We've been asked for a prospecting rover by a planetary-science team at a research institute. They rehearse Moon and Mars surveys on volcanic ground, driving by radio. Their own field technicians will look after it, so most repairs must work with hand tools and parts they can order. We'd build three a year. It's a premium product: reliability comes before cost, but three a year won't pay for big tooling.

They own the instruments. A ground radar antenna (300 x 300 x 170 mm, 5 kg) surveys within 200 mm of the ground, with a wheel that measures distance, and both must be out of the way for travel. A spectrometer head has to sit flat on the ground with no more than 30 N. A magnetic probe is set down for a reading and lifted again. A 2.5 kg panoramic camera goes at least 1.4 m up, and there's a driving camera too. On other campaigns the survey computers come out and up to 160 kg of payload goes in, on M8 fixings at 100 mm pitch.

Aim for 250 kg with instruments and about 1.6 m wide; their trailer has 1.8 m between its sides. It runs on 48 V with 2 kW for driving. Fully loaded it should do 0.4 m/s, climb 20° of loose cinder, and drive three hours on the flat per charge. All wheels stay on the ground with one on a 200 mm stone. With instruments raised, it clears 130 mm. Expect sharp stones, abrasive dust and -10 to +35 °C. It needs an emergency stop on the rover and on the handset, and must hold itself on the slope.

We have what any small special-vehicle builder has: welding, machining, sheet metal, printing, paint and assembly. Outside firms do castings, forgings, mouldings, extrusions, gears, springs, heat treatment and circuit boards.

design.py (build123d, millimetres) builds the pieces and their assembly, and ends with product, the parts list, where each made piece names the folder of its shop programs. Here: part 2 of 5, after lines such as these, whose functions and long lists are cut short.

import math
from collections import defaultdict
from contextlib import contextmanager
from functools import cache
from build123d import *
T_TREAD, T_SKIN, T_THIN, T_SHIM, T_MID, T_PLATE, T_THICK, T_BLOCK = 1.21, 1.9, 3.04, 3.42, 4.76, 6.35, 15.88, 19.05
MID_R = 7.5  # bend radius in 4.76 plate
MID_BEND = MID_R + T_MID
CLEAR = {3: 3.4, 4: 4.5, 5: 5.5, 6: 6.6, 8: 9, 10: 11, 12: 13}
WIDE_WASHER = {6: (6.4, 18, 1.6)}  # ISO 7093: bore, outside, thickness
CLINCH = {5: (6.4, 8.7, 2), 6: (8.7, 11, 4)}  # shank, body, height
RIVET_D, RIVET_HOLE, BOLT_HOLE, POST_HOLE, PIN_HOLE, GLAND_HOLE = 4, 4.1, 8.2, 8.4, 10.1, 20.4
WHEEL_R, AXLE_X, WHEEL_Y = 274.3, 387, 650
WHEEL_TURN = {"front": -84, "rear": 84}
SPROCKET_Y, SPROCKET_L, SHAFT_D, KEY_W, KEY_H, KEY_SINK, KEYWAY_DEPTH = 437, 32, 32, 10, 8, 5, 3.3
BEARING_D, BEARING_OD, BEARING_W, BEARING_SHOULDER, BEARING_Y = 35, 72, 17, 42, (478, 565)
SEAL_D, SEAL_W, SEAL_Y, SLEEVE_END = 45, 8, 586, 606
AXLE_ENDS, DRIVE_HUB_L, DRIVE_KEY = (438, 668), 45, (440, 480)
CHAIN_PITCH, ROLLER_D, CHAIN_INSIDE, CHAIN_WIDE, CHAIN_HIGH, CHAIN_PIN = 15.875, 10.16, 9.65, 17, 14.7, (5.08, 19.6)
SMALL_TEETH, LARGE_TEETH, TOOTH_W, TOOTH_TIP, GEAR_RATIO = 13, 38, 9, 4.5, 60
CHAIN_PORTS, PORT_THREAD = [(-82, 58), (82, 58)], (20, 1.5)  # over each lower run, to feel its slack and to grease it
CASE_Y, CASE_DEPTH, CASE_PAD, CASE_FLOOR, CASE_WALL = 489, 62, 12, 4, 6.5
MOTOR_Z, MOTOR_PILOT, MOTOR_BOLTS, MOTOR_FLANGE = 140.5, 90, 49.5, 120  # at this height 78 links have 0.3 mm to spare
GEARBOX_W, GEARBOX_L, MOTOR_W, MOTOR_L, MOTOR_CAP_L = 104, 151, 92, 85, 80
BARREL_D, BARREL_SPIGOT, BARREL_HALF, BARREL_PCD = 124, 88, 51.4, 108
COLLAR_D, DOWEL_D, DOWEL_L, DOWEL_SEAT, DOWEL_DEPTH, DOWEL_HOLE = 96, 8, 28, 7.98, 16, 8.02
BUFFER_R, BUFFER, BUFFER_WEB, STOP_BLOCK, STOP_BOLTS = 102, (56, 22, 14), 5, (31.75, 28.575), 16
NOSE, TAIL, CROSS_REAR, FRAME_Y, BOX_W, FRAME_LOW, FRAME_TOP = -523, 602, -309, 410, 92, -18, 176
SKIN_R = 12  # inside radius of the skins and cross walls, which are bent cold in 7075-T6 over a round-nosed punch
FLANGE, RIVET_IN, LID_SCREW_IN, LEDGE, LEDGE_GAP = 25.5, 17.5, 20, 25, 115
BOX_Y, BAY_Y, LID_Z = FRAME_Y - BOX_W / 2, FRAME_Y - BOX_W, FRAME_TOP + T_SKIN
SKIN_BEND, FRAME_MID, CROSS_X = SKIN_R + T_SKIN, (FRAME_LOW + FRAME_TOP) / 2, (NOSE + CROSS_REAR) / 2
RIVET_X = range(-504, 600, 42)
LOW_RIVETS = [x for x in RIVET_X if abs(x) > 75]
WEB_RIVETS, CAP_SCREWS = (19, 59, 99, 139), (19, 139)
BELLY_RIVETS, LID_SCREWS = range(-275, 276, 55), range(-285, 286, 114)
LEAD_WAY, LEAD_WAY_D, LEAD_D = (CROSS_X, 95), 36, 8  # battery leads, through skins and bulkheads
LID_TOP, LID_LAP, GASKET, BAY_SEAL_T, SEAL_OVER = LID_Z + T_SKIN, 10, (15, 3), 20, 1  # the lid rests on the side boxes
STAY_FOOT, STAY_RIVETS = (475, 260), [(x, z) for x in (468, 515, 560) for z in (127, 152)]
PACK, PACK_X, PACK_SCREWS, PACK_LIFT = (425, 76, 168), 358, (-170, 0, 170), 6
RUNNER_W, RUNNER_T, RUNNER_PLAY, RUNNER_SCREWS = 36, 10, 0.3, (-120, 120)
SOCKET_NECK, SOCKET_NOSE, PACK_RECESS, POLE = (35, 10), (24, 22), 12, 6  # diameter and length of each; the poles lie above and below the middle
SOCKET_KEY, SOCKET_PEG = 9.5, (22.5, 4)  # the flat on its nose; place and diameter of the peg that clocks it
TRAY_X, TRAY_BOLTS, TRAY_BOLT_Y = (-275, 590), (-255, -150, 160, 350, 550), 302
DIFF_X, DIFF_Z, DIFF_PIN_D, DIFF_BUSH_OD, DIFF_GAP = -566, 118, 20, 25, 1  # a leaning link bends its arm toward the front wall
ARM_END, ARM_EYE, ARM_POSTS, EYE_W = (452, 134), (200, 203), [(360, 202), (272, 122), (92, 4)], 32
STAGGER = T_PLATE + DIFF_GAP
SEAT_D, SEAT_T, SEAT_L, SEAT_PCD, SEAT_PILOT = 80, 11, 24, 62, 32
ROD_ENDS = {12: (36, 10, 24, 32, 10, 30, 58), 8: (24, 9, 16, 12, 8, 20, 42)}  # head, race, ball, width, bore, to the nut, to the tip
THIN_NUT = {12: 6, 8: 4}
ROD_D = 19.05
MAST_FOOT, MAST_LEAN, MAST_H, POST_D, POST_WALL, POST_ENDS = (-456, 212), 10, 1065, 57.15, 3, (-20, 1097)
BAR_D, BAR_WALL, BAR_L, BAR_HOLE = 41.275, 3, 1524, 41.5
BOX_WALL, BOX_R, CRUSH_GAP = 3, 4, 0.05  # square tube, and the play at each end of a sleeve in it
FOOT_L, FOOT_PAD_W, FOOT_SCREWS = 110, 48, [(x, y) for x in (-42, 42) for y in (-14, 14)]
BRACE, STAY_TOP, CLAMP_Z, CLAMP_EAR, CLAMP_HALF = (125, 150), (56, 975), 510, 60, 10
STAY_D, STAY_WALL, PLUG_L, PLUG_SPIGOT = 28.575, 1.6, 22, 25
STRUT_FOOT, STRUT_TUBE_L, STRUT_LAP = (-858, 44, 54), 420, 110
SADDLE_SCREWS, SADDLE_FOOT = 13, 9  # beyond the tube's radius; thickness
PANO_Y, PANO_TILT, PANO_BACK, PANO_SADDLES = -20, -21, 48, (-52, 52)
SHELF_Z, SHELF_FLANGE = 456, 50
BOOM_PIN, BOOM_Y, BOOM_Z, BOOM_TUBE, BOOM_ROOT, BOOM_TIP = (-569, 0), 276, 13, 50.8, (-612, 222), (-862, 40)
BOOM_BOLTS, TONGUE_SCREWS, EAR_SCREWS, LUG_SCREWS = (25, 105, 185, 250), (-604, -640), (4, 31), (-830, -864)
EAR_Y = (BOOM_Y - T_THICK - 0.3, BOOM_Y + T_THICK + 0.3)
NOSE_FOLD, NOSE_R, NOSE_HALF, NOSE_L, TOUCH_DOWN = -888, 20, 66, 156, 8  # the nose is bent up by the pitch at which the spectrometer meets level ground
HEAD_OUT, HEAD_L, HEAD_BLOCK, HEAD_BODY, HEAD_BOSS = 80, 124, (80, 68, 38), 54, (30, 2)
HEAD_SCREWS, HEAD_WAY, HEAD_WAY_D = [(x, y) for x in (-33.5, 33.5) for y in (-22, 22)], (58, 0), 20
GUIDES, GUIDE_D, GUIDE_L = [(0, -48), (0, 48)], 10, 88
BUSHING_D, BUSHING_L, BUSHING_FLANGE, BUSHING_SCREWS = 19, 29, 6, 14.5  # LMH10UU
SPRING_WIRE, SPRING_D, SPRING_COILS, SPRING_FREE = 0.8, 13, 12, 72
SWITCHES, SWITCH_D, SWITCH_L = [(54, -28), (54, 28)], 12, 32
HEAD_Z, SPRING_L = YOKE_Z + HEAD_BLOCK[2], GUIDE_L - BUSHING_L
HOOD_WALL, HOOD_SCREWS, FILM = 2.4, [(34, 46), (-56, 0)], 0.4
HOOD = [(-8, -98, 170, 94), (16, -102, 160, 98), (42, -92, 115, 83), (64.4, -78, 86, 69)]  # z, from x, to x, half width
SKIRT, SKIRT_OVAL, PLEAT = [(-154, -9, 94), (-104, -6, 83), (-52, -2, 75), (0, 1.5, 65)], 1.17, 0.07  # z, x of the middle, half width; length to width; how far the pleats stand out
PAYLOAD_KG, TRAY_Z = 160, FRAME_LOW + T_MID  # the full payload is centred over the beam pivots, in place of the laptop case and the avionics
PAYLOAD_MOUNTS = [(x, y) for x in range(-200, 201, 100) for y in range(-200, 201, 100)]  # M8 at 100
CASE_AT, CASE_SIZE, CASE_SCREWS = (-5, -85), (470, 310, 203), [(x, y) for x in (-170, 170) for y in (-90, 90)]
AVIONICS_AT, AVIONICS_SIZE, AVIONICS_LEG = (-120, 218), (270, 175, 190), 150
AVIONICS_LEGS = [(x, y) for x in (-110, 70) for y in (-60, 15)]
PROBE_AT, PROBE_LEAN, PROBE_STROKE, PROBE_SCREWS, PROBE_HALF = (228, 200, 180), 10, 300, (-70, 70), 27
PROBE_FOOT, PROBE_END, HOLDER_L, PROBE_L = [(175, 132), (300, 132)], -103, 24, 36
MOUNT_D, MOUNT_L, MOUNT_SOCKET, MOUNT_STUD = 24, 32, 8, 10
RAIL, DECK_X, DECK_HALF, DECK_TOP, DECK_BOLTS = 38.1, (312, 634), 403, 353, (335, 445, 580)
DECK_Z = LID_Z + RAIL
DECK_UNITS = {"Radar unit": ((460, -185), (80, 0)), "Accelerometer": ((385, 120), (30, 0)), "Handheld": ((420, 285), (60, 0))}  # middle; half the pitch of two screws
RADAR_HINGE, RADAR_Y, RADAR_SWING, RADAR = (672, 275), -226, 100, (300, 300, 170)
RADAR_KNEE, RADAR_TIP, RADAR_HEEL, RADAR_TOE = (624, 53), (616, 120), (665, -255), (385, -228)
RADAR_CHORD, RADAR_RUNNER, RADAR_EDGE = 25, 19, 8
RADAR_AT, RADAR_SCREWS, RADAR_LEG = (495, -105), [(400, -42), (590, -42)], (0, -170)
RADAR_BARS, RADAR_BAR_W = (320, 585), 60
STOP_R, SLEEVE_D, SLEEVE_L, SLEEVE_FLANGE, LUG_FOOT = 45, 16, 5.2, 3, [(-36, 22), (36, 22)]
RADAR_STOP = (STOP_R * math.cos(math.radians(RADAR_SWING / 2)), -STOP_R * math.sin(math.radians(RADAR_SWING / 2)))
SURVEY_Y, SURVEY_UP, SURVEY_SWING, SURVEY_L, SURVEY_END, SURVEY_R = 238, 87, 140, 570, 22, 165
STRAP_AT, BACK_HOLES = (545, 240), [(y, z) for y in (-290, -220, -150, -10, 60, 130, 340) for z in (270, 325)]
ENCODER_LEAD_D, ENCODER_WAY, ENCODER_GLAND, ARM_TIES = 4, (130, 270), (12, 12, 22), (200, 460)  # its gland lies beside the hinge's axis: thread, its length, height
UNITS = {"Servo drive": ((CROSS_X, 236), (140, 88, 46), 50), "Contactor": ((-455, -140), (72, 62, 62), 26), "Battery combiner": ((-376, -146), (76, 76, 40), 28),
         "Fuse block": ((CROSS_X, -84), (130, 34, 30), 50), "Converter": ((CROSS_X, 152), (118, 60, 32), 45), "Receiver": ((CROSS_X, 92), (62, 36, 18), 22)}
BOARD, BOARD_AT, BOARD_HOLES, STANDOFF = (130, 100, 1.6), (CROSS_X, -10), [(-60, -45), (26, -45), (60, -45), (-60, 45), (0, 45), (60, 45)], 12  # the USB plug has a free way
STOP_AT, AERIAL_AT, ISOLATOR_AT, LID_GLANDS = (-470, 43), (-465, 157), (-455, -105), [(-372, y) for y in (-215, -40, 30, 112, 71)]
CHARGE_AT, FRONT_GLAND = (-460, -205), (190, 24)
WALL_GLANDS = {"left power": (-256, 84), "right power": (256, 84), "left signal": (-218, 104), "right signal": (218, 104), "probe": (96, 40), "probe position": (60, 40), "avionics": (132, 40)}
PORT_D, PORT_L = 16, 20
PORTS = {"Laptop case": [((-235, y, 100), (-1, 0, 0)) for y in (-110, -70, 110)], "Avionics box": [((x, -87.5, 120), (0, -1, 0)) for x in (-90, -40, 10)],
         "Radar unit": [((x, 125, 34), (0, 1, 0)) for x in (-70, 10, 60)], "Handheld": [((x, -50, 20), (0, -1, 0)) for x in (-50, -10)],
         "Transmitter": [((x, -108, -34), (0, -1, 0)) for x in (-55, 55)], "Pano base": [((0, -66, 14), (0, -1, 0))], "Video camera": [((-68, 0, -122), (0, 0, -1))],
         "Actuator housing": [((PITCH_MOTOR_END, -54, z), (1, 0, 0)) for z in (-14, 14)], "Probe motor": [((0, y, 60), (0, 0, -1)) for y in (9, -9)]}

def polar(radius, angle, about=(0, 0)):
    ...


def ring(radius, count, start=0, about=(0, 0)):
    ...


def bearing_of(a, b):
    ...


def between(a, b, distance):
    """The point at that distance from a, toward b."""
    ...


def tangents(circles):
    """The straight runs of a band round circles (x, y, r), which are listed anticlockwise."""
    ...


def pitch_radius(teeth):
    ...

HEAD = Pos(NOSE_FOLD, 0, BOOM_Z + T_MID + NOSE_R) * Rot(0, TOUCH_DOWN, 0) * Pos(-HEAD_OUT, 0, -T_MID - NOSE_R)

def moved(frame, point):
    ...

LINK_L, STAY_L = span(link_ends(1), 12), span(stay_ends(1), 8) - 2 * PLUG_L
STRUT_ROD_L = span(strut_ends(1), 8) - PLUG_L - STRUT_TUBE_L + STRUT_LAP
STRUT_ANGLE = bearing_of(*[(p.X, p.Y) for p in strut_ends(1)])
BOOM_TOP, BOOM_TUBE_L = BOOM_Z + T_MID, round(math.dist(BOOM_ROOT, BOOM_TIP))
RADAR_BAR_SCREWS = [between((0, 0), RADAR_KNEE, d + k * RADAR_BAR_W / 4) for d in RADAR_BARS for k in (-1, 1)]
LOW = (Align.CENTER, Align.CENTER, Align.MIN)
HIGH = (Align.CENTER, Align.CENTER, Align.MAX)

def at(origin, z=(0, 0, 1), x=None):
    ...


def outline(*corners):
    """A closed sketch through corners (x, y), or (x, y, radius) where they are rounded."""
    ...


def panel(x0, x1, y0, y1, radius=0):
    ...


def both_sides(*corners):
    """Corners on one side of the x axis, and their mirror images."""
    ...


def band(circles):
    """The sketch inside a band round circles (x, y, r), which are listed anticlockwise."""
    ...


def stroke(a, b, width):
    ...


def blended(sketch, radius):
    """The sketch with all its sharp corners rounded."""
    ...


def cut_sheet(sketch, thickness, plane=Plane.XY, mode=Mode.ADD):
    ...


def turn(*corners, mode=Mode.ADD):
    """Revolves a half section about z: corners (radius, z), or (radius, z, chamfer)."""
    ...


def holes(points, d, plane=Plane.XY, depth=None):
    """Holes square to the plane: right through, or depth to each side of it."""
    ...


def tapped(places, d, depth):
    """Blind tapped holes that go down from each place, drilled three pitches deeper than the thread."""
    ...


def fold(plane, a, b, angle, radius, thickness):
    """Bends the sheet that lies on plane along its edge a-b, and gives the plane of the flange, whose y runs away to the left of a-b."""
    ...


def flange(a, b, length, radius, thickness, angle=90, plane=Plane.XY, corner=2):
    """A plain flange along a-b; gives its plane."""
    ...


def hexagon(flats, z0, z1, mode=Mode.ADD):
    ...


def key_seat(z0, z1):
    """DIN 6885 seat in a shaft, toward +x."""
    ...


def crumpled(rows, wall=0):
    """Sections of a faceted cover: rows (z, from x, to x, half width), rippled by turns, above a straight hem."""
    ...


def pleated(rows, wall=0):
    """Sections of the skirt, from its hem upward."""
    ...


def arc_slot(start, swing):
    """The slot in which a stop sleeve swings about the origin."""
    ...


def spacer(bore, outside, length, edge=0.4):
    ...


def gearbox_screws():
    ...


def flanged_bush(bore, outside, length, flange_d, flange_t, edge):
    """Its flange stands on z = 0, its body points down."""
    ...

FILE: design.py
def bulkhead(heights, d, lead_way=False):
    """A web across the side box with a flange at each side; y = 0 is half way up."""
    radius, tall = 2, (FRAME_TOP - FRAME_LOW) / 2 - T_SKIN - 0.2
    half, edge, corner = BOX_W / 2 - 2 * T_SKIN - radius, tall - SKIN_R, SKIN_R - T_SKIN - radius  # its corners clear the skins' bends
    with BuildPart() as part:
        cut_sheet(panel(-half, half, -tall, tall, corner), T_SKIN)
        for s in (1, -1):
            flange((s * half, s * edge), (s * half, -s * edge), FLANGE - T_SKIN - radius + 2, radius, T_SKIN)
        holes([(z - FRAME_MID, RIVET_IN) for z in heights], d, Plane.YZ)
        if lead_way:
            holes([(0, LEAD_WAY[1] - FRAME_MID)], LEAD_WAY_D)
            holes([(0, LEAD_WAY[1] - FRAME_MID + SOCKET_PEG[0])], SOCKET_PEG[1] + 0.2)
    return part.part


def make_bulkhead():
    """Keeps the side box square"""
    return bulkhead(WEB_RIVETS, RIVET_HOLE, lead_way=True)


def make_nose_cap():
    return bulkhead(WEB_RIVETS, RIVET_HOLE)


def make_battery_door():
    return bulkhead(CAP_SCREWS, CLINCH[5][0])


def cross_wall(front):
    """One wall of the cross member, with x across the rover and y up. The grain runs at 45 degrees to its bends, and the holes beside them are drilled after bending."""
    half, low, high = BAY_Y - SKIN_BEND, FRAME_LOW + SKIN_BEND, FRAME_TOP - SKIN_BEND
    with BuildPart() as part:
        cut_sheet(panel(-half, half, low, high), T_SKIN)
        for a, b in (((-half, high), (half, high)), ((half, low), (-half, low)), ((half, high - 10), (half, low + 10)), ((-half, low + 10), (-half, high - 10))):
            flange(a, b, FLANGE - SKIN_BEND + 2, SKIN_R, T_SKIN)
        holes([(z, RIVET_IN) for z in WEB_RIVETS], RIVET_HOLE, Plane.YZ)
        holes([(y, RIVET_IN) for y in BELLY_RIVETS], RIVET_HOLE, Plane.XZ.offset(-FRAME_LOW), 4)
        holes([(y, LID_SCREW_IN) for y in LID_SCREWS], CLINCH[5][0], Plane.XZ.offset(-FRAME_TOP), 4)
        holes([(0, DIFF_Z)], SEAT_PILOT + 0.3)
        holes(ring(SEAT_PCD / 2, 4, 45, (0, DIFF_Z)), CLEAR[6])
        if front:
            holes([(s * y, z) for s in (1, -1) for y in EAR_Y for z in EAR_SCREWS], CLEAR[8])
            holes([FRONT_GLAND], GLAND_HOLE)
        else:
            holes([(-y, z) for y, z in WALL_GLANDS.values()], GLAND_HOLE)
    return part.part


def make_front_wall():
    return cross_wall(front=True)


def make_rear_wall():
    return cross_wall(front=False)


def rivet_rows():
    return BAY_Y + RIVET_IN, FRAME_Y - RIVET_IN


def make_top_plate():
    with BuildPart() as part:
        cut_sheet(panel(NOSE, TAIL, -BOX_W / 2, BOX_W / 2, 2), T_SKIN)
        holes([(x, y - BOX_Y) for x in RIVET_X for y in rivet_rows()], RIVET_HOLE)
        holes([(MAST_FOOT[0] + x, y) for x, y in FOOT_SCREWS] + [(x, 0) for x in DECK_BOLTS], CLINCH[6][0])
    return part.part


def unit_places():
    """Each electrical unit on the belly plate, with its middle."""
    return [(name, (x, s * y)) for name, ((x, y), _, _) in UNITS.items() for s in ((1, -1) if name == "Servo drive" else (1,))]


def board_posts():
    return [(BOARD_AT[0] + x, BOARD_AT[1] + y) for x, y in BOARD_HOLES]


def make_belly_plate():
    """Floor of the cross member and of the front half of each side box, with ledges for the tray"""
    end, ledge = -BARREL_D / 2 - 2, BAY_Y - LEDGE
    with BuildPart() as part:
        cut_sheet(both_sides((NOSE, FRAME_Y, 2), (end, FRAME_Y, 2), (end, BAY_Y, 2), (-LEDGE_GAP, BAY_Y, 4), (-LEDGE_GAP, ledge, 4), (CROSS_REAR, ledge, 8)), T_SKIN)
        holes([(x, s * y) for x in LOW_RIVETS if x < 0 for y in rivet_rows() for s in (1, -1)], RIVET_HOLE)
        holes([(x, y) for x in (NOSE + RIVET_IN, CROSS_REAR - RIVET_IN) for y in BELLY_RIVETS], RIVET_HOLE)
        holes([(x, s * TRAY_BOLT_Y) for x in TRAY_BOLTS if x < 0 for s in (1, -1)], CLEAR[6])
        holes([(x + s * UNITS[name][2], y) for name, (x, y) in unit_places() for s in (1, -1)], CLEAR[4])
        holes(board_posts(), 4.2)
    return part.part


def make_tail_floor():
    end, ledge = BARREL_D / 2 + 2, BAY_Y - LEDGE
    with BuildPart() as part:
        cut_sheet(outline((end, FRAME_Y, 2), (end, BAY_Y, 2), (LEDGE_GAP, BAY_Y, 4), (LEDGE_GAP, ledge, 4), (TAIL, ledge, 4), (TAIL, FRAME_Y, 2)), T_SKIN)
        holes([(x, y) for x in LOW_RIVETS if x > 0 for y in rivet_rows()], RIVET_HOLE)
        holes([(x, TRAY_BOLT_Y) for x in TRAY_BOLTS if x > 0] + [(PACK_X + x, BOX_Y) for x in PACK_SCREWS], CLEAR[6])
        holes([(PACK_X + x, BOX_Y) for x in RUNNER_SCREWS], CLEAR[5])
    return part.part


def make_lid():
    with BuildPart() as part:
        cut_sheet(panel(NOSE, CROSS_REAR, -BAY_Y - LID_LAP, BAY_Y + LID_LAP, 3), T_SKIN)
        holes([(x, y) for x in (NOSE + LID_SCREW_IN, CROSS_REAR - LID_SCREW_IN) for y in LID_SCREWS], CLEAR[5])
        holes([STOP_AT, ISOLATOR_AT, CHARGE_AT], 22.4)  # IEC 60947 panel holes
        holes([AERIAL_AT], 16.4)
        holes(LID_GLANDS, GLAND_HOLE)
    return part.part


def make_lid_gasket():
    """EPDM sponge on a wall's flange; the lid squeezes it to the thickness of the top plates"""
    (wide, thick), half = GASKET, BAY_Y - SKIN_BEND
    with BuildPart() as part:
        cut_sheet(panel(-wide / 2, wide / 2, -half, half), thick)
        holes([(0, y) for y in LID_SCREWS], 6)
    return part.part


def make_bay_seal():
    """Two of these, in EPDM sponge and glued in all round, shut each end of the cross member: its corners, the lid's edge and the way of the battery leads"""
    web, lip = (CROSS_REAR - NOSE) / 2 - T_SKIN + SEAL_OVER, (CROSS_REAR - NOSE) / 2 - FLANGE - 2
    low, high = FRAME_LOW - SEAL_OVER, LID_Z + SEAL_OVER
    with BuildPart() as part:
        cut_sheet(outline((0, low), (lip, low), (lip, low + T_SKIN), (web, low + T_SKIN, SKIN_R), (web, high - 2 * T_SKIN, SKIN_R), (lip, high - 2 * T_SKIN), (lip, high), (0, high)), BAY_SEAL_T)
        holes([(0, LEAD_WAY[1] + k * POLE) for k in (1, -1)], LEAD_D)
    return part.part


def make_pack_runner():
    """The battery's groove slides on it, and is led by its tapered rear end"""
    end, half = PACK[0] / 2, RUNNER_W / 2
    with BuildPart() as part:
        cut_sheet(both_sides((-end, half, 3), (end - 30, half, 30), (end, half - 7, 3)), RUNNER_T)
        holes([(x, 0) for x in PACK_SCREWS], CLEAR[6])
        holes([(x, 0) for x in RUNNER_SCREWS], 5)
    return part.part


def make_stay_bracket():
    x, z = STAY_FOOT
    with BuildPart() as part:
        cut_sheet(band([(x, z, 13), (461, 121, 6), (568, 121, 6), (568, 178, 6)]), T_MID)
        cut_sheet(outline((468, 184, 5), (500, 184, 5), (474, 246, 4)), T_MID, mode=Mode.SUBTRACT)
        cut_sheet(outline((512, 184, 4), (556, 184, 4), (486, 246, 2.5)), T_MID, mode=Mode.SUBTRACT)
        holes(STAY_RIVETS, RIVET_HOLE)
        holes([STAY_FOOT], BOLT_HOLE)
    return part.part


def probe_frame():
    """Its z runs up the probe actuator."""
    return Pos(*PROBE_AT) * Rot(0, -PROBE_LEAN, 0)


def make_payload_tray():
    (x0, x1), half = TRAY_X, BAY_Y - 4
    port = PROBE_AT[0] + (PROBE_AT[2] - FRAME_LOW) * math.tan(math.radians(PROBE_LEAN))
    with BuildPart() as part:
        cut_sheet(both_sides((x0, half, 6), (-LEDGE_GAP + 6, half, 4), (-LEDGE_GAP + 6, half - 40, 8), (LEDGE_GAP - 6, half - 40, 8), (LEDGE_GAP - 6, half, 4), (x1, half, 6)), T_MID)
        holes([(x, s * TRAY_BOLT_Y) for x in TRAY_BOLTS for s in (1, -1)], CLINCH[6][0])
        holes(PROBE_FOOT, CLEAR[6])
        holes([(CASE_AT[0] + x, CASE_AT[1] + y) for x, y in CASE_SCREWS] + [(AVIONICS_AT[0] + x, AVIONICS_AT[1] + y) for x, y in AVIONICS_LEGS], CLEAR[8])
        holes(PAYLOAD_MOUNTS, CLEAR[8])
        holes([(port, PROBE_AT[1] + 6)], 76)
    return part.part


# Differential

def make_arm_cheek():
    with BuildPart() as part:
        cut_sheet(outline((-26, -26, 25), (92, -26, 40), (345, 146, 30), (456, 108, 17), (474, 140, 17), (370, 225, 22), (180, 222, 18), (180, 184, 18), (212, 180, 10), (246, 132, 8), (84, 26, 30), (-26, 26, 25)), T_PLATE)
        cut_sheet(outline((224, 200, 4), (272, 140, 5), (350, 202, 3)), T_PLATE, mode=Mode.SUBTRACT)
        cut_sheet(stroke((122, 22), (168, 53), 20), T_PLATE, mode=Mode.SUBTRACT)
        cut_sheet(stroke((196, 72), (242, 103), 20), T_PLATE, mode=Mode.SUBTRACT)
        holes([(0, 0)], DIFF_BUSH_OD)
        holes([ARM_END, ARM_EYE], PIN_HOLE)
        holes(ARM_POSTS, POST_HOLE)
    return part.part


def make_arm_bush():
    return flanged_bush(DIFF_PIN_D + 0.04, DIFF_BUSH_OD + 0.04, T_PLATE - 0.1, 34, DIFF_GAP - 0.05, 0.3)


def make_arm_post():
    return spacer(POST_HOLE, 15.5, EYE_W + STAGGER)


def make_eye_spacer():
    return spacer(PIN_HOLE, 15.5, STAGGER)


def make_horn_spacer():
    return spacer(PIN_HOLE, 15.5, (CASE_DEPTH - CASE_PAD - EYE_W) / 2)


def make_differential_pin():
    """Passes through both walls of the cross member; z is the distance ahead of the front wall"""
    r, middle, rear = DIFF_PIN_D / 2 - 0.02, NOSE - DIFF_X, NOSE - CROSS_REAR + 0.5
    collar, front = middle - EYE_W / 2 - 2 * STAGGER, middle + EYE_W / 2 + STAGGER + T_PLATE + 0.2
    with BuildPart() as part:
        turn((0, rear), (r, rear, 1), (r, 0), (17, 0, 0.5), (17, collar, 0.5), (r, collar), (r, front, 1), (0, front))
        tapped([at((0, 0, front)), at((0, 0, rear), (0, 0, -1))], 10, 22)
    return part.part


def make_pin_seat():
    """Lies inside the cross member"""
    with BuildPart() as part:
        turn((DIFF_PIN_D / 2, -T_SKIN, 0.5), (SEAT_PILOT / 2, -T_SKIN, 0.4), (SEAT_PILOT / 2, 0), (SEAT_D / 2, 0, 0.5), (SEAT_D / 2, SEAT_T, 1), (20, SEAT_T), (20, SEAT_L, 0.5), (DIFF_PIN_D / 2, SEAT_L, 0.5))
        holes(ring(SEAT_PCD / 2, 4, 45), 6)
    return part.part


def make_link_rod():
    with BuildPart() as part:
        turn((0, 0), (ROD_D / 2, 0, 1), (ROD_D / 2, LINK_L, 1), (0, LINK_L))
        tapped([at((0, 0, 0), (0, 0, -1)), at((0, 0, LINK_L))], 12, 28)
    return part.part


# Mast, stays and struts

def tube(d, wall, z0, z1):
    with Locations((0, 0, z0)):
        Cylinder(d / 2, z1 - z0, align=LOW)
        Cylinder(d / 2 - wall, z1 - z0, align=LOW, mode=Mode.SUBTRACT)


def box_tube(side, z0, z1):
    cut_sheet(panel(-side / 2, side / 2, -side / 2, side / 2, BOX_R), z1 - z0, Plane.XY.offset(z0))
    half = side / 2 - BOX_WALL
    cut_sheet(panel(-half, half, -half, half, BOX_R - BOX_WALL), z1 - z0, Plane.XY.offset(z0), Mode.SUBTRACT)


def make_post():
    with BuildPart() as part:
        tube(POST_D, POST_WALL, *POST_ENDS)
        holes([(0, 0)], PIN_HOLE, Plane.XZ)
        holes([(0, MAST_H)], BAR_HOLE, Plane.XZ)  # the crossbar passes through
    return part.part


def make_crossbar():
    with BuildPart() as part:
        tube(BAR_D, BAR_WALL, -BAR_L / 2, BAR_L / 2)
    return part.part


def make_corner_brace():
    """Lies in the corner of post and crossbar, which run along y and x."""
    a, b = BRACE
    with BuildPart() as part:
        cut_sheet(outline((a - 22, 0), (a + 22, 0), (0, b + 26), (0, b - 26)), T_MID)
        for d0, d1 in ((42, 85), (110, 153)):
            cut_sheet(stroke(between((a, 0), (0, b), d0), between((a, 0), (0, b), d1), 16), T_MID, mode=Mode.SUBTRACT)
    return part.part


def make_stay_lug():
    reach = STAY_TOP[0] - POST_D / 2
    with BuildPart() as part:
        cut_sheet(both_sides((0, 26), (reach + 13, 11, 10)), T_PLATE)
        holes([(reach, 0)], BOLT_HOLE)
    return part.part


def make_foot_pad():
    """Lifts the mast's foot over the heads of the six rivets that tie the top plate to the skins beside it"""
    with BuildPart() as part:
        cut_sheet(panel(-FOOT_L / 2, FOOT_L / 2, -FOOT_PAD_W / 2, FOOT_PAD_W / 2, 3), T_THIN)
        holes(FOOT_SCREWS, CLEAR[6])
    return part.part


def make_mast_foot():
    half, up = POST_D / 2 + 0.2 - T_THIN, MAST_FOOT[1] - LID_Z - T_THIN
    with BuildPart() as part:
        cut_sheet(panel(-FOOT_L / 2, FOOT_L / 2, -half, half), T_THIN)
        for s in (1, -1):
            cheek = fold(Plane.XY, (-s * FOOT_L / 2, s * half), (s * FOOT_L / 2, s * half), 90, T_THIN, T_THIN)
            cut_sheet(outline((0, 0), (FOOT_L, 0), (FOOT_L, 14, 6), (FOOT_L / 2 + 16, up + 14, 14), (FOOT_L / 2 - 16, up + 14, 14), (0, 14, 6)), T_THIN, cheek)
        holes(FOOT_SCREWS, CLEAR[6])
        holes([(0, up)], PIN_HOLE + 0.3, Plane.XZ)
    return part.part


def make_stay_tube():
    with BuildPart() as part:
        tube(STAY_D, STAY_WALL, 0, STAY_L)
    return part.part


def make_tube_plug():
    """Its shoulder is at z = 0, and its spigot is bonded into the tube above."""
    spigot = STAY_D / 2 - STAY_WALL - 0.08
    with BuildPart() as part:
        turn((0, -PLUG_L), (8, -PLUG_L), (STAY_D / 2, -4), (STAY_D / 2, 0), (spigot, 0), (spigot, PLUG_SPIGOT, 1), (0, PLUG_SPIGOT))
        tapped([at((0, 0, -PLUG_L), (0, 0, -1))], 8, 24)
    return part.part


def make_strut_tube():
    with BuildPart() as part:
        tube(STAY_D, STAY_WALL, 0, STRUT_TUBE_L)
        holes([(0, STRUT_TUBE_L - 20)], CLEAR[5], Plane.XZ)
    return part.part


def make_strut_guide():
    with BuildPart() as part:
        add(flanged_bush(ROD_D + 0.15, STAY_D - 2 * STAY_WALL - 0.16, 50, STAY_D, 8, 0.5))
        holes([(0, -20)], CLEAR[5], Plane.XZ)
    return part.part


def make_strut_rod():
    """Slides in the strut's tube; the hole that takes the bolt sets the boom's height."""
    with BuildPart() as part:
        Cylinder(ROD_D / 2, STRUT_ROD_L, align=LOW)
        holes([(0, STRUT_LAP - 20 * k) for k in (1, 2, 3)], CLEAR[5], Plane.XZ)
        tapped([Pos(0, 0, STRUT_ROD_L)], 8, 24)
    return part.part


def make_post_clamp():
    """A slit collar; the bolt that draws it shut also carries the strut."""
    with BuildPart() as part:
        with BuildSketch() as sketch:
            Circle(POST_D / 2 + 8)
            add(panel(0, CLAMP_EAR + 12, -CLAMP_HALF, CLAMP_HALF, 2))
            Circle(POST_D / 2, mode=Mode.SUBTRACT)
            add(panel(0, CLAMP_EAR + 20, -1.5, 1.5), mode=Mode.SUBTRACT)
        extrude(amount=T_THICK)
        holes([(CLAMP_EAR, T_THICK / 2)], BOLT_HOLE, Plane.XZ)
    return part.part


def saddle(d):
    """Arches over a tube, toward +y; its feet stand a millimetre short, so that the screws squeeze the tube."""
    r = d / 2
    with BuildPart() as part:
        with BuildSketch():
            add(stroke((0, 0), (0, -d), d + 14))
            add(panel(-r - SADDLE_SCREWS - 8, r + SADDLE_SCREWS + 8, -d, 1 - r + SADDLE_FOOT, 2))
            add(stroke((0, 0), (0, -d), d), mode=Mode.SUBTRACT)
            add(panel(-2 * d, 2 * d, -3 * d, 1 - r), mode=Mode.SUBTRACT)
        extrude(amount=T_THICK)
        holes([(s * (r + SADDLE_SCREWS), T_THICK / 2) for s in (1, -1)], CLEAR[5], Plane.XZ)
    return part.part


def make_bar_saddle():
    return saddle(BAR_D)


def make_post_saddle():
    return saddle(POST_D)


def saddle_screws(rows, d=BAR_D):
    return [(s * (d / 2 + SADDLE_SCREWS), y) for y in rows for s in (1, -1)]


def pano_screws():
    return ring(28, 2, 90, (PANO_BACK, 0))


def make_camera_plate():
    with BuildPart() as part:
        cut_sheet(panel(-56, PANO_BACK + 74, -74, 74, 10), T_PLATE)
        holes(saddle_screws(PANO_SADDLES), 5)
        holes(pano_screws(), CLEAR[6])
    return part.part


def make_shelf():
    """Stands out ahead of the right post, with x forward and its flange against the post."""
    with BuildPart() as part:
        cut_sheet(outline((0, 54), (0, -54), (0, -70, 8), (-60, -70, 8), (-60, -235, 10), (165, -235, 10), (165, -44, 10), (60, -44, 20), (30, 54, 10)), T_MID)
        upright = flange((0, -54), (0, 54), SHELF_FLANGE, MID_R, T_MID, 90 - MAST_LEAN, corner=8)
        holes([(54 + x, y) for x, y in saddle_screws([SHELF_FLANGE - 18], POST_D)], CLEAR[5], upright, 6)
    return part.part


# Spectrometer boom

def boom_bolts():
    return [(x, s * y) for x, y in (between(BOOM_ROOT, BOOM_TIP, d) for d in BOOM_BOLTS) for s in (1, -1)]


def bushing_screws():
    return [(x + k * BUSHING_SCREWS, y) for x, y in GUIDES for k in (1, -1)]


def make_boom_plate():
    """Its nose lies level when the spectrometer meets level ground."""
    nose = Plane(Pos(0, 0, -BOOM_Z) * HEAD)
    with BuildPart() as part:
        cut_sheet(both_sides((-592, BOOM_Y + 12, 6), (-652, BOOM_Y + 12, 6), (-652, 224, 8), (-870, NOSE_HALF, 20), (NOSE_FOLD, NOSE_HALF)), T_MID)
        cut_sheet(both_sides((-625, 150, 14), (-790, 28, 14)), T_MID, mode=Mode.SUBTRACT)
        fold(Plane.XY, (NOSE_FOLD, -NOSE_HALF), (NOSE_FOLD, NOSE_HALF), TOUCH_DOWN, NOSE_R, T_MID)
        cut_sheet(both_sides((HEAD_OUT, NOSE_HALF), (-26, NOSE_HALF, 20), (HEAD_OUT - NOSE_L, 22, 12)), T_MID, nose)
        holes(boom_bolts() + [(x, s * BOOM_Y) for x in TONGUE_SCREWS for s in (1, -1)], CLEAR[6])
        holes([(x, 0) for x in LUG_SCREWS], CLINCH[6][0])
        for points, d in ((GUIDES, BUSHING_D + 0.2), (bushing_screws(), CLEAR[4]), (HOOD_SCREWS, CLINCH[6][0]), (SWITCHES, SWITCH_D + 0.3), ([HEAD_WAY], HEAD_WAY_D)):
            holes(points, d, nose, 6)
    return part.part


def make_head_yoke():
    """Holds the spectrometer under its block, and both guide rods"""
    window, (_, y) = HEAD_BODY / 2 + 0.3, GUIDES[1]
    with BuildPart() as part:
        cut_sheet(both_sides((-42, 35, 8), (-10, y + 10, 8), (10, y + 10, 8), (42, 35, 8)), T_PLATE)
        cut_sheet(panel(-window, window, -window, window, 3), T_PLATE, mode=Mode.SUBTRACT)
        holes(HEAD_SCREWS, CLEAR[4])
        holes(GUIDES, CLEAR[5])
    return part.part


def make_head_bridge():
    """Joins the guide rods, and rests on their bushings; both contact switches open when it has lifted 2 mm"""
    with BuildPart() as part:
        cut_sheet(blended(stroke(*GUIDES, 18) + stroke((0, 0), SWITCHES[0], 18) + stroke((0, 0), SWITCHES[1], 18), 6), T_THIN)
        holes(GUIDES, CLEAR[5])
    return part.part


def make_head_spring():
    """With the head's own weight, two press it on the ground with 14 N at the switch point, and with 25 N at the end of the slide"""
    with BuildPart() as part:
        tube(SPRING_D, SPRING_WIRE, 0, SPRING_L)
    return part.part


def make_boom_tube():
    with BuildPart() as part:
        box_tube(BOOM_TUBE, 0, BOOM_TUBE_L)
        holes([(0, d) for d in BOOM_BOLTS], CLEAR[6], Plane.XZ)
    return part.part


def crush_sleeve(bore, outside, side):
    """Stands across a square tube of that side, so that its bolt can be tightened"""
    length = side - 2 * (BOX_WALL + CRUSH_GAP)
    with BuildPart() as part:
        turn((bore / 2, 0), (outside / 2, 0, 0.5), (outside / 2, length, 0.5), (bore / 2, length))
    return part.part


def make_boom_sleeve():
    return crush_sleeve(CLEAR[6], 12, BOOM_TUBE)


def make_boom_tongue():
    x, z = BOOM_PIN
    with BuildPart() as part:
        cut_sheet(outline((x + 16, BOOM_Z, 12), (-652, BOOM_Z), (-652, -14, 4), (-600, -20, 30), (x + 16, -16, 14)), T_THICK)
        holes([BOOM_PIN], PIN_HOLE)
        tapped([at((x, BOOM_Z, T_THICK / 2), (0, 1, 0)) for x in TONGUE_SCREWS], 6, 15)
    return part.part


def make_boom_ear():
    x, z = BOOM_PIN
    with BuildPart() as part:
        cut_sheet(outline((NOSE, -18), (NOSE, 40), (NOSE - 28, 40, 6), (x - 18, 14, 10), (x - 18, -18, 12)), T_THICK)
        holes([BOOM_PIN], PIN_HOLE)
        tapped([at((NOSE, z, T_THICK / 2), (1, 0, 0)) for z in EAR_SCREWS], 8, 17)
    return part.part


def make_strut_lug():
    """Two tabs, each in line with its strut."""
    x, y, z = STRUT_FOOT
    middle, up = polar(ROD_ENDS[8][3] / 2 - T_THIN, STRUT_ANGLE + 90, (x, y)), z - BOOM_TOP - 2 * T_THIN
    a, b = polar(-17, STRUT_ANGLE, middle), polar(17, STRUT_ANGLE, middle)
    with BuildPart() as part:
        cut_sheet(both_sides((a[0] - 12, 12, 4), a, b, (LUG_SCREWS[0] + 14, 14, 6)), T_THIN)
        for edge in ((a, b), ((b[0], -b[1]), (a[0], -a[1]))):
            tab = flange(*edge, up + 13, T_THIN, T_THIN, corner=13)
            holes([(17, up)], BOLT_HOLE, tab, 5)
        holes([(x, 0) for x in LUG_SCREWS], CLEAR[6])
    return part.part


def make_dust_hood():
    top, seat = HOOD[-1][0], T_MID
    with BuildPart() as part:
        loft(crumpled(HOOD), ruled=True)
        loft(crumpled([*HOOD[:-1], (top - HOOD_WALL, *HOOD[-1][1:])], HOOD_WALL + 0.8), ruled=True, mode=Mode.SUBTRACT)
        cut_sheet(both_sides((HEAD_OUT - 8, NOSE_HALF + 2), (HEAD_OUT + 128, NOSE_HALF + 110)), top + 30, Plane.XY.offset(-25), Mode.SUBTRACT)  # way for the boom and its struts
        with Locations(*[(x, y, seat) for x, y in HOOD_SCREWS]):
            Cylinder(9, top - seat - 1, align=LOW)
        holes(HOOD_SCREWS, CLEAR[6])
    return part.part


def skirt_holes():
    return [(GUIDES, BUSHING_D + 1), (bushing_screws(), CLEAR[4]), (HOOD_SCREWS, 13), (SWITCHES, SWITCH_D + 0.5), ([HEAD_WAY], HEAD_WAY_D + 2), ([(0, 0)], HEAD_BOSS[0] + 6)]


def make_dust_skirt():
    """Soft film, which folds up on a stone."""
    with BuildPart() as part:
        loft(pleated(SKIRT), ruled=True)
        loft(pleated(SKIRT, FILM), ruled=True, mode=Mode.SUBTRACT)
        for points, d in skirt_holes():
            holes(points, d, depth=1)
    return part.part


# Payload mounts

def make_avionics_leg():
    with BuildPart() as part:
        turn((0, 0), (ROD_D / 2, 0, 1), (ROD_D / 2, AVIONICS_LEG, 1), (3.1, AVIONICS_LEG), (3.1, AVIONICS_LEG + 3), (4, AVIONICS_LEG + 3), (4, AVIONICS_LEG + 14, 0.8), (0, AVIONICS_LEG + 14))  # M8 stud
        tapped([at((0, 0, 0), (0, 0, -1))], 8, 20)
    return part.part

def make_probe_bracket():
    """An upright plate beside the actuator, with x rearward, y up and its foot on the tray."""
    seats = [(p.X, p.Z) for p in (moved(probe_frame(), (0, 0, z)) for z in PROBE_SCREWS)]
    x0, x1, low = PROBE_FOOT[0][0] - 15, PROBE_FOOT[1][0] + 15, TRAY_Z + MID_BEND
    with BuildPart() as part:
        cut_sheet(outline((x0, low), (x1, low), (x1, low + 24, 10), (seats[1][0] + 24, seats[1][1] + 20, 12), (seats[1][0] - 26, seats[1][1] + 14, 12), (x0, low + 24, 10)), T_MID)
        foot = flange((x1, low), (x0, low), 44, MID_R, T_MID, corner=8)
        holes([(x1 - x, PROBE_AT[1] - PROBE_HALF - y - MID_BEND) for x, y in PROBE_FOOT], CLEAR[6], foot, 6)
        holes(seats, CLEAR[6])
        holes([(236, 58)], 44)
    return part.part


def make_probe_holder():
    """Non-magnetic"""
    with BuildPart() as part:
        turn((0, 0), (20, 0, 1), (20, 14), (11, HOLDER_L), (0, HOLDER_L))
        holes([(0, 0)], 6)
    return part.part


def make_deck_rail():
    with BuildPart() as part:
        box_tube(RAIL, DECK_X[0], TAIL)
        holes([(0, x) for x in DECK_BOLTS], CLEAR[6], Plane.XZ)
    return part.part


def make_rail_sleeve():
    return crush_sleeve(CLEAR[6], 12, RAIL)


def lug_places():
    """Each hinge lug on the deck's back plate: its name, the y of its flat face, and which way its foot points."""
    half, fork = RADAR[1] / 2 - 0.2, RAIL / 2 + 0.2
    return [("Radar lug", RADAR_Y - half, 1), ("Radar lug", RADAR_Y + half, -1), ("Left survey lug", SURVEY_Y - fork, -1), ("Right survey lug", SURVEY_Y + fork, 1)]


def make_deck():
    end = DECK_X[1] - MID_BEND
    with BuildPart() as part:
        cut_sheet(outline((DECK_X[0], -DECK_HALF, 8), (end, -DECK_HALF), (end, DECK_HALF), (DECK_X[0], DECK_HALF, 8)), T_MID)
        flange((end, DECK_HALF), (end, -DECK_HALF), DECK_TOP - DECK_Z - MID_BEND, MID_R, T_MID, corner=8)
        holes([(x, s * BOX_Y) for x in DECK_BOLTS for s in (1, -1)], CLEAR[6])
        holes([(x + s * dx, y + s * dy) for (x, y), (dx, dy) in DECK_UNITS.values() for s in (1, -1)], CLEAR[4])
        holes([(y + way * out, RADAR_HINGE[1] + up - DECK_Z) for _, y, way in lug_places() for up, out in LUG_FOOT], CLEAR[6], Plane.YZ)
        holes([(y, z - DECK_Z) for y, z in BACK_HOLES], CLEAR[8], Plane.YZ)
        holes([(ENCODER_WAY[0], ENCODER_WAY[1] - DECK_Z)], ENCODER_GLAND[0] + 0.4, Plane.YZ)
        holes([STRAP_AT], 13)  # for the hook of the survey arm's strap
    return part.part


# Radar frame and survey arm

def hinge_lug(corners, start, swing):
    """Lies with x rearward from the hinge; the ends of its slot are the stops."""
    back, half = DECK_X[1] - RADAR_HINGE[0] + MID_BEND, corners[0][1]
    with BuildPart() as part:
        cut_sheet(outline((back, -half), (back, half), *corners[1:]), T_MID)
        foot = flange((back, -half), (back, half), 30, MID_R, T_MID, corner=8)
        holes([(half + up, out - MID_BEND) for up, out in LUG_FOOT], CLEAR[6], foot, 6)
        holes([(0, 0)], SLEEVE_D + 0.3)
        cut_sheet(arc_slot(start, swing), T_MID, mode=Mode.SUBTRACT)
    return part.part


def make_radar_lug():
    return hinge_lug([(0, 48), (-12, 48), (44, 58, 16), (68, 0, 50), (44, -58, 16), (-12, -48)], -RADAR_SWING / 2, RADAR_SWING)


@cache
def make_left_survey_lug():
    return hinge_lug([(0, 48), (-18, 48), (-18, 135, 8), (20, 135, 8), (72, 10, 50), (58, -56, 20), (-12, -56, 4), (-12, -48)], SURVEY_UP - SURVEY_SWING, SURVEY_SWING)


def make_right_survey_lug():
    return mirror(make_left_survey_lug(), Plane.XZ)


def make_hinge_sleeve():
    return flanged_bush(PIN_HOLE, SLEEVE_D, SLEEVE_L, 25, SLEEVE_FLANGE, 0.3)


def make_radar_side():
    knee, toe, heel = RADAR_KNEE, RADAR_TOE, RADAR_HEEL
    runner = Edge.make_tangent_arc(toe, Vector(toe).normalized(), heel)
    with BuildPart() as part:
        with BuildSketch(mode=Mode.PRIVATE) as truss:
            with BuildLine():
                add(Wire([Edge.make_line((0, 0), toe), runner]).offset_2d(RADAR_RUNNER / 2))
            make_face()
            add(stroke((0, 0), knee, RADAR_CHORD))
            add(stroke(RADAR_TIP, heel, RADAR_CHORD))
            for a, b in ((knee, toe), (between(knee, heel, 125), tuple(runner @ 0.33)[:2]), (between((0, 0), knee, 390), between(heel, knee, 48))):
                add(stroke(a, b, RADAR_RUNNER - 1))
            add(band([(0, 0, 19), (*RADAR_STOP, 19), (*between((0, 0), toe, 95), 3), (*between((0, 0), knee, 85), 3)]))
        cut_sheet(blended(truss.sketch, RADAR_EDGE + 0.5), T_BLOCK)
        fillet(part.edges().filter_by(Plane.XY), RADAR_EDGE)
        holes([(0, 0), RADAR_STOP], PIN_HOLE)
        holes(RADAR_BAR_SCREWS, CLEAR[5])
    return part.part


def make_radar_cheek():
    x, z = RADAR_LEG
    with BuildPart() as part:
        cut_sheet(outline((-20, 16, 16), (x - 20, z - 26, 14), (300, -62, 60), (630, -62, 12), (630, 62, 12)), T_PLATE)
        cut_sheet(outline((18, -62, 8), (18, z + 28, 8), (225, -62, 8)), T_PLATE, mode=Mode.SUBTRACT)
        holes([(0, 0), RADAR_STOP], PIN_HOLE)
        holes(RADAR_BAR_SCREWS + leg_bar_screws(), CLEAR[5])
        holes(RADAR_SCREWS, CLEAR[6])
    return part.part


def leg_bar_screws():
    return [(RADAR_LEG[0], RADAR_LEG[1] + 30 + k * RADAR_BAR_W / 4) for k in (-1, 1)]


def make_radar_bar():
    with BuildPart() as part:
        Box(RADAR_BAR_W, T_BLOCK, RADAR[1])
        tapped([at((k * RADAR_BAR_W / 4, 0, s * RADAR[1] / 2), (0, 0, s)) for k in (-1, 1) for s in (1, -1)], 5, 18)
    return part.part


def make_survey_arm():
    with BuildPart() as part:
        box_tube(RAIL, -SURVEY_END, SURVEY_L + SURVEY_END)
        holes([(0, z) for z in (0, STOP_R, SURVEY_L)], PIN_HOLE, Plane.XZ)
    return part.part


def make_arm_sleeve():
    return crush_sleeve(PIN_HOLE, 15.5, RAIL)


def make_control_board():
    with BuildPart() as part:
        cut_sheet(panel(-BOARD[0] / 2, BOARD[0] / 2, -BOARD[1] / 2, BOARD[1] / 2), BOARD[2])
        holes(BOARD_HOLES, 3.2)
    return part.part


# Standard parts

CAP_HEAD = {4: (7, 3), 5: (8.5, 4), 6: (10, 5), 8: (13, 6), 10: (16, 8), 12: (18, 10)}  # head, key
BUTTON_HEAD = {3: (5.7, 2), 4: (7.6, 2.5), 5: (9.5, 3), 6: (10.5, 4), 8: (14, 5), 10: (17.5, 6)}
LOCK_NUT = {4: (7, 3.2, 5), 5: (8, 4.7, 6.2), 6: (10, 5.2, 7), 8: (13, 6.8, 9.2), 10: (16, 8.4, 11.4), 12: (18, 10.8, 14.4)}  # across flats, hexagon, overall


def make_cap_screw(d, length):
    head, key = CAP_HEAD[d]
    with BuildPart() as part:
        turn((0, -length), (d / 2, -length, 0.5), (d / 2, 0), (head / 2, 0), (head / 2, d, 0.08 * d), (0, d))
        hexagon(key, 0.45 * d, d, Mode.SUBTRACT)
    return part.part


def make_button_screw(d, length):
    (head, key), high = BUTTON_HEAD[d], 0.55 * d
    with BuildPart() as part:
        turn((0, -length), (d / 2, -length, 0.5), (d / 2, 0), (head / 2, 0), (head / 2, 0.15 * high), (0.45 * head, 0.4 * high), (0.65 * key, high), (0, high))
        hexagon(key, 0.25 * high, high, Mode.SUBTRACT)
    return part.part


def make_countersunk_screw(d, length):
    with BuildPart() as part:
        turn((0, -length), (d / 2, -length, 1), (d / 2, -0.62 * d), (1.12 * d, 0), (0, 0))
        hexagon(0.6 * d, -0.4 * d, 0, Mode.SUBTRACT)
    return part.part


def make_lock_nut(d):
    flats, high, overall = LOCK_NUT[d]
    with BuildPart() as part:
        hexagon(flats, 0, high)
        Cylinder(0.45 * flats, overall, align=LOW)
        holes([(0, 0)], d)
    return part.part


def make_thin_nut(d):
    with BuildPart() as part:
        hexagon(LOCK_NUT[d][0], 0, THIN_NUT[d])
        holes([(0, 0)], d)
    return part.part


def make_clinch_nut(d):
    shank, body, high = CLINCH[d]
    with BuildPart() as part:
        turn((d / 2, -0.9), (shank / 2, -0.9), (shank / 2, 0), (body / 2, 0), (body / 2, high), (d / 2, high))
    return part.part


def make_rivet(grip):
    r = RIVET_D / 2
    with BuildPart() as part:
        turn((0, -grip - 2.4), (1.9, -grip - 1.9), (3.5, -grip), (r, -grip), (r, 0), (3.5, 0), (1.9, 1.9), (0, 2.4))
    return part.part


def make_standoff():
    with BuildPart() as part:
        tube(4.2, 0.6, 0, STANDOFF)
    return part.part


def make_key(length):
    with BuildPart() as part:
        cut_sheet(stroke((KEY_W / 2, 0), (length - KEY_W / 2, 0), KEY_W), KEY_H)
    return part.part


def make_bearing_inner_ring():
    return spacer(BEARING_D, 47, BEARING_W, 1)


def make_bearing_outer_ring():
    return spacer(47.4, BEARING_OD, BEARING_W, 1)


def make_lip_seal():
    r, big = SEAL_D / 2 - 0.5, BEARING_OD / 2  # the lip is smaller than its sleeve
    with BuildPart() as part:
        turn((r, 1), (r + 3, 1), (r + 4, SEAL_W - 2), (big - 2, SEAL_W - 2), (big - 2, 0), (big, 0), (big, SEAL_W), (r + 2, SEAL_W), (r, 3))
    return part.part


def make_chain():
    """78 links round the drive sprocket and the rear axle's, closed by a rivet link."""
    wheels = [((0, MOTOR_Z), SMALL_TEETH, 90), ((AXLE_X, 0), LARGE_TEETH, WHEEL_TURN["rear"])]
    circles = [(*middle, pitch_radius(teeth)) for middle, teeth, _ in wheels]
    runs, wraps, rollers = tangents(circles), [], []
    for (middle, teeth, phase), before, after in zip(wheels, runs[::-1], runs):
        start, end = bearing_of(middle, before[1]), bearing_of(middle, after[0])
        seats = sorted((phase + 360 * k / teeth - start) % 360 for k in range(teeth))
        wraps.append([polar(pitch_radius(teeth), start + a, middle) for a in seats if a < (end - start) % 360])
    for wrap, following in zip(wraps, wraps[::-1]):
        a, b = wrap[-1], following[0]
        count = round(math.dist(a, b) / CHAIN_PITCH)
        rollers += wrap + [between(a, b, k * CHAIN_PITCH) if 2 * k < count else between(b, a, (count - k) * CHAIN_PITCH) for k in range(1, count)]
    with BuildPart() as part:
        with BuildSketch(Plane.XY.offset(CHAIN_INSIDE / 2), Plane.XY.offset(-CHAIN_WIDE / 2)):
            add(band([(x, y, r + 4.5) for x, y, r in circles]))
            add(band([(x, y, r - 4.5) for x, y, r in circles]), mode=Mode.SUBTRACT)
            with Locations(*rollers):
                Circle(CHAIN_HIGH / 2)
        extrude(amount=(CHAIN_WIDE - CHAIN_INSIDE) / 2)
        with Locations(*rollers):
            Cylinder(ROLLER_D / 2, CHAIN_INSIDE)
            Cylinder(CHAIN_PIN[0] / 2, CHAIN_PIN[1])
    return part.part


def make_rod_end(size):
    """Its shank points along x, its eye along z."""
    head, race, ball, _, _, _, tip = ROD_ENDS[size]
    with BuildPart() as part:
        Cylinder(head / 2, race)
        with Locations((ball / 2 + 1, 0, 0)):
            Cylinder(size / 2, tip - ball / 2 - 1, rotation=(0, 90, 0), align=LOW)
        Sphere(ball / 2 + 0.05, mode=Mode.SUBTRACT)
    return part.part


def make_rod_end_ball(size):
    _, _, ball, width, bore, _, _ = ROD_ENDS[size]
    with BuildPart() as part:
        Sphere(ball / 2)
        Box(ball, ball, width, mode=Mode.INTERSECT)
        if width > ball:
            Cylinder(7, width)  # necks, for a wide angle
        holes([(0, 0)], bore + 0.02)
    return part.part


def make_wide_washer(d):
    return spacer(*WIDE_WASHER[d], 0.2)


def make_buffer():
    length, wide, high = BUFFER
    with BuildPart() as part:
        cut_sheet(panel(-length / 2, length / 2, -wide / 2, wide / 2, 2), high)
        holes([(0, 0)], CLEAR[6])
        holes([(0, 0)], 11.5, Plane.XY.offset(high), high - BUFFER_WEB)
    return part.part


def make_dowel():
    with BuildPart() as part:
        turn((0, 0), (DOWEL_D / 2, 0, 0.8), (DOWEL_D / 2, DOWEL_L, 0.8), (0, DOWEL_L))
    return part.part


def make_pivot_seal():
    """Grips a bush's flange, whose face is at z = 0; its lip runs on the thrust washer or the collar."""
    r = BARREL_SPIGOT / 2 - 0.2
    with BuildPart() as part:
        turn((r, -4.6), (r + 2.8, -4.6), (r + 2.8, -2), (r + 1.2, -1.6), (r + 3, 0.4), (r + 2.2, 0.7), (r, -1.4))
    return part.part


def make_grease_nipple():
    with BuildPart() as part:
        turn((0, -5.5), (3, -5.5, 0.5), (3, 0), (2.4, 0), (2.4, 6), (3.25, 7.5), (3.25, 8.5), (2, 10), (0, 10))
        hexagon(7, 0, 3)
    return part.part


def make_chain_plug():
    with BuildPart() as part:
        turn((0, -9), (PORT_THREAD[0] / 2, -9, 1), (PORT_THREAD[0] / 2, 0), (12.5, 0), (12.5, 4, 0.5), (0, 4))
        hexagon(10, -3.5, 4, Mode.SUBTRACT)
    return part.part


def make_spring_mount():
    """A coil between two cups, tapped at its top, with a stud below; it gives 15 mm and lets the probe sit square. Drawn as one solid"""
    r = MOUNT_D / 2
    with BuildPart() as part:
        turn((0, -MOUNT_L - MOUNT_STUD), (3, -MOUNT_L - MOUNT_STUD), (3, -MOUNT_L), (r, -MOUNT_L), (r, 3 - MOUNT_L), (r - 2, 3 - MOUNT_L), (r - 2, -3), (r, -3), (r, 0), (3, 0), (3, -MOUNT_SOCKET), (0, -MOUNT_SOCKET))
    return part.part


def make_lock_pin():
    """Drilled for its wire bail, which hangs toward -y."""
    grip = EAR_Y[1] - EAR_Y[0] + T_THICK
    with BuildPart() as part:
        turn((0, -grip - 10), (4.76, -grip - 10, 1), (4.76, 0), (8, 0), (8, 7, 1), (0, 7))
        holes([(0, 3.5), (0, -grip - 1.8)], 3, Plane.XZ)
    return part.part


def make_lock_bail():
    grip = EAR_Y[1] - EAR_Y[0] + T_THICK
    with BuildPart() as part:
        with BuildLine(Plane.YZ) as wire:
            FilletPolyline((10, 3.5), (-58, 3.5), (-58, -grip - 1.8), (8, -grip - 1.8), radius=8)
        with BuildSketch(Plane(wire.line @ 0, z_dir=wire.line % 0)):
            Circle(1.5)
        sweep(path=wire.line)
    return part.part


def make_gland():
    with BuildPart() as part:
        turn((6.5, -9), (10, -9), (10, 0), (12, 0), (12, 22), (9.5, 27), (6.5, 27))
        hexagon(25, 0, 5)
        hexagon(25, 9, 19)
        holes([(0, 0)], 13)
    return part.part


def make_encoder_gland():
    d, length, high = ENCODER_GLAND
    with BuildPart() as part:
        turn((0, -length), (d / 2, -length, 0.5), (d / 2, 0), (7, 0), (7, high, 2), (0, high))
        hexagon(15, 0, 4)
        hexagon(15, 8, 16)
        holes([(0, 0)], ENCODER_LEAD_D + 0.4)
    return part.part


def make_grommet(hole, sheet):
    """Its groove takes a sheet that lies on z = 0."""
    bore, rim = hole / 2 - 3, hole / 2 + 3
    with BuildPart() as part:
        turn((bore, -2, 0.8), (rim, -2, 1), (rim, 0), (hole / 2, 0), (hole / 2, sheet), (rim, sheet), (rim, sheet + 2, 1), (bore, sheet + 2, 0.8))
    return part.part


def make_head_grommet():
    """A soft sleeve, larger than its hole."""
    return flanged_bush(HEAD_WAY_D - 5, HEAD_WAY_D + 0.5, T_MID + 2, HEAD_WAY_D + 6, 2, 0.6)


def panel_nut(d, flats):
    with BuildPart() as part:
        hexagon(flats, 0, 5)
        holes([(0, 0)], d)
    return part.part


def make_gland_nut():
    return panel_nut(20, 25)


def make_encoder_gland_nut():
    return panel_nut(ENCODER_GLAND[0], 17)


def make_switch_nut():
    return panel_nut(22, 27)


def make_aerial_nut():
    return panel_nut(16, 21)


def make_tube_cap(d, wall):
    """A soft plug, larger than the tube's bore."""
    rib = d / 2 - wall + 0.3
    with BuildPart() as part:
        turn((0, 3), (d / 2, 3, 1), (d / 2, 0), (rib, 0), (rib, -12, 1.5), (rib - 3, -12), (rib - 3, 0), (0, 0))
    return part.part


def ports(name):
    with Locations(*[at(foot, way) * Pos(0, 0, -2) for foot, way in PORTS[name]]):
        Cylinder(PORT_D / 2, PORT_L + 2, align=LOW)


# Bought drives; z is the distance from the gearbox's flange

def chamfered(side, corner):
    h = side / 2
    return both_sides((-h, h - corner), (corner - h, h), (h - corner, h), (h, h - corner))


def make_gearbox():
    with BuildPart() as part:
        cut_sheet(panel(-MOTOR_FLANGE / 2, MOTOR_FLANGE / 2, -MOTOR_FLANGE / 2, MOTOR_FLANGE / 2, 10), 10)
        cut_sheet(chamfered(GEARBOX_W, 17), GEARBOX_L)
        Cylinder(MOTOR_PILOT / 2 - 0.02, 5, align=HIGH)
        turn((0, -6), (20.2, -6), (20.2, 20), (43, 20), (43, 125), (15, 125), (15, GEARBOX_L), (0, GEARBOX_L), mode=Mode.SUBTRACT)
        holes([(x, z - MOTOR_Z) for x, z in gearbox_screws()], CLEAR[8])
    return part.part


def make_gearbox_output():
    """Planet carrier and output shaft."""
    end, shoulder = AXLE_ENDS[0] - CASE_Y, SPROCKET_Y + DRIVE_HUB_L - CASE_Y
    with BuildPart() as part:
        turn((0, end), (SHAFT_D / 2 - 0.01, end, 1), (SHAFT_D / 2 - 0.01, shoulder), (20, shoulder), (20, 20.2), (42, 20.2), (42, 124.8), (10.5, 124.8), (10.5, 100), (0, 100))
        key_seat(*[y - CASE_Y for y in DRIVE_KEY])
        tapped([at((0, 0, end), (0, 0, -1))], 10, 22)
    return part.part
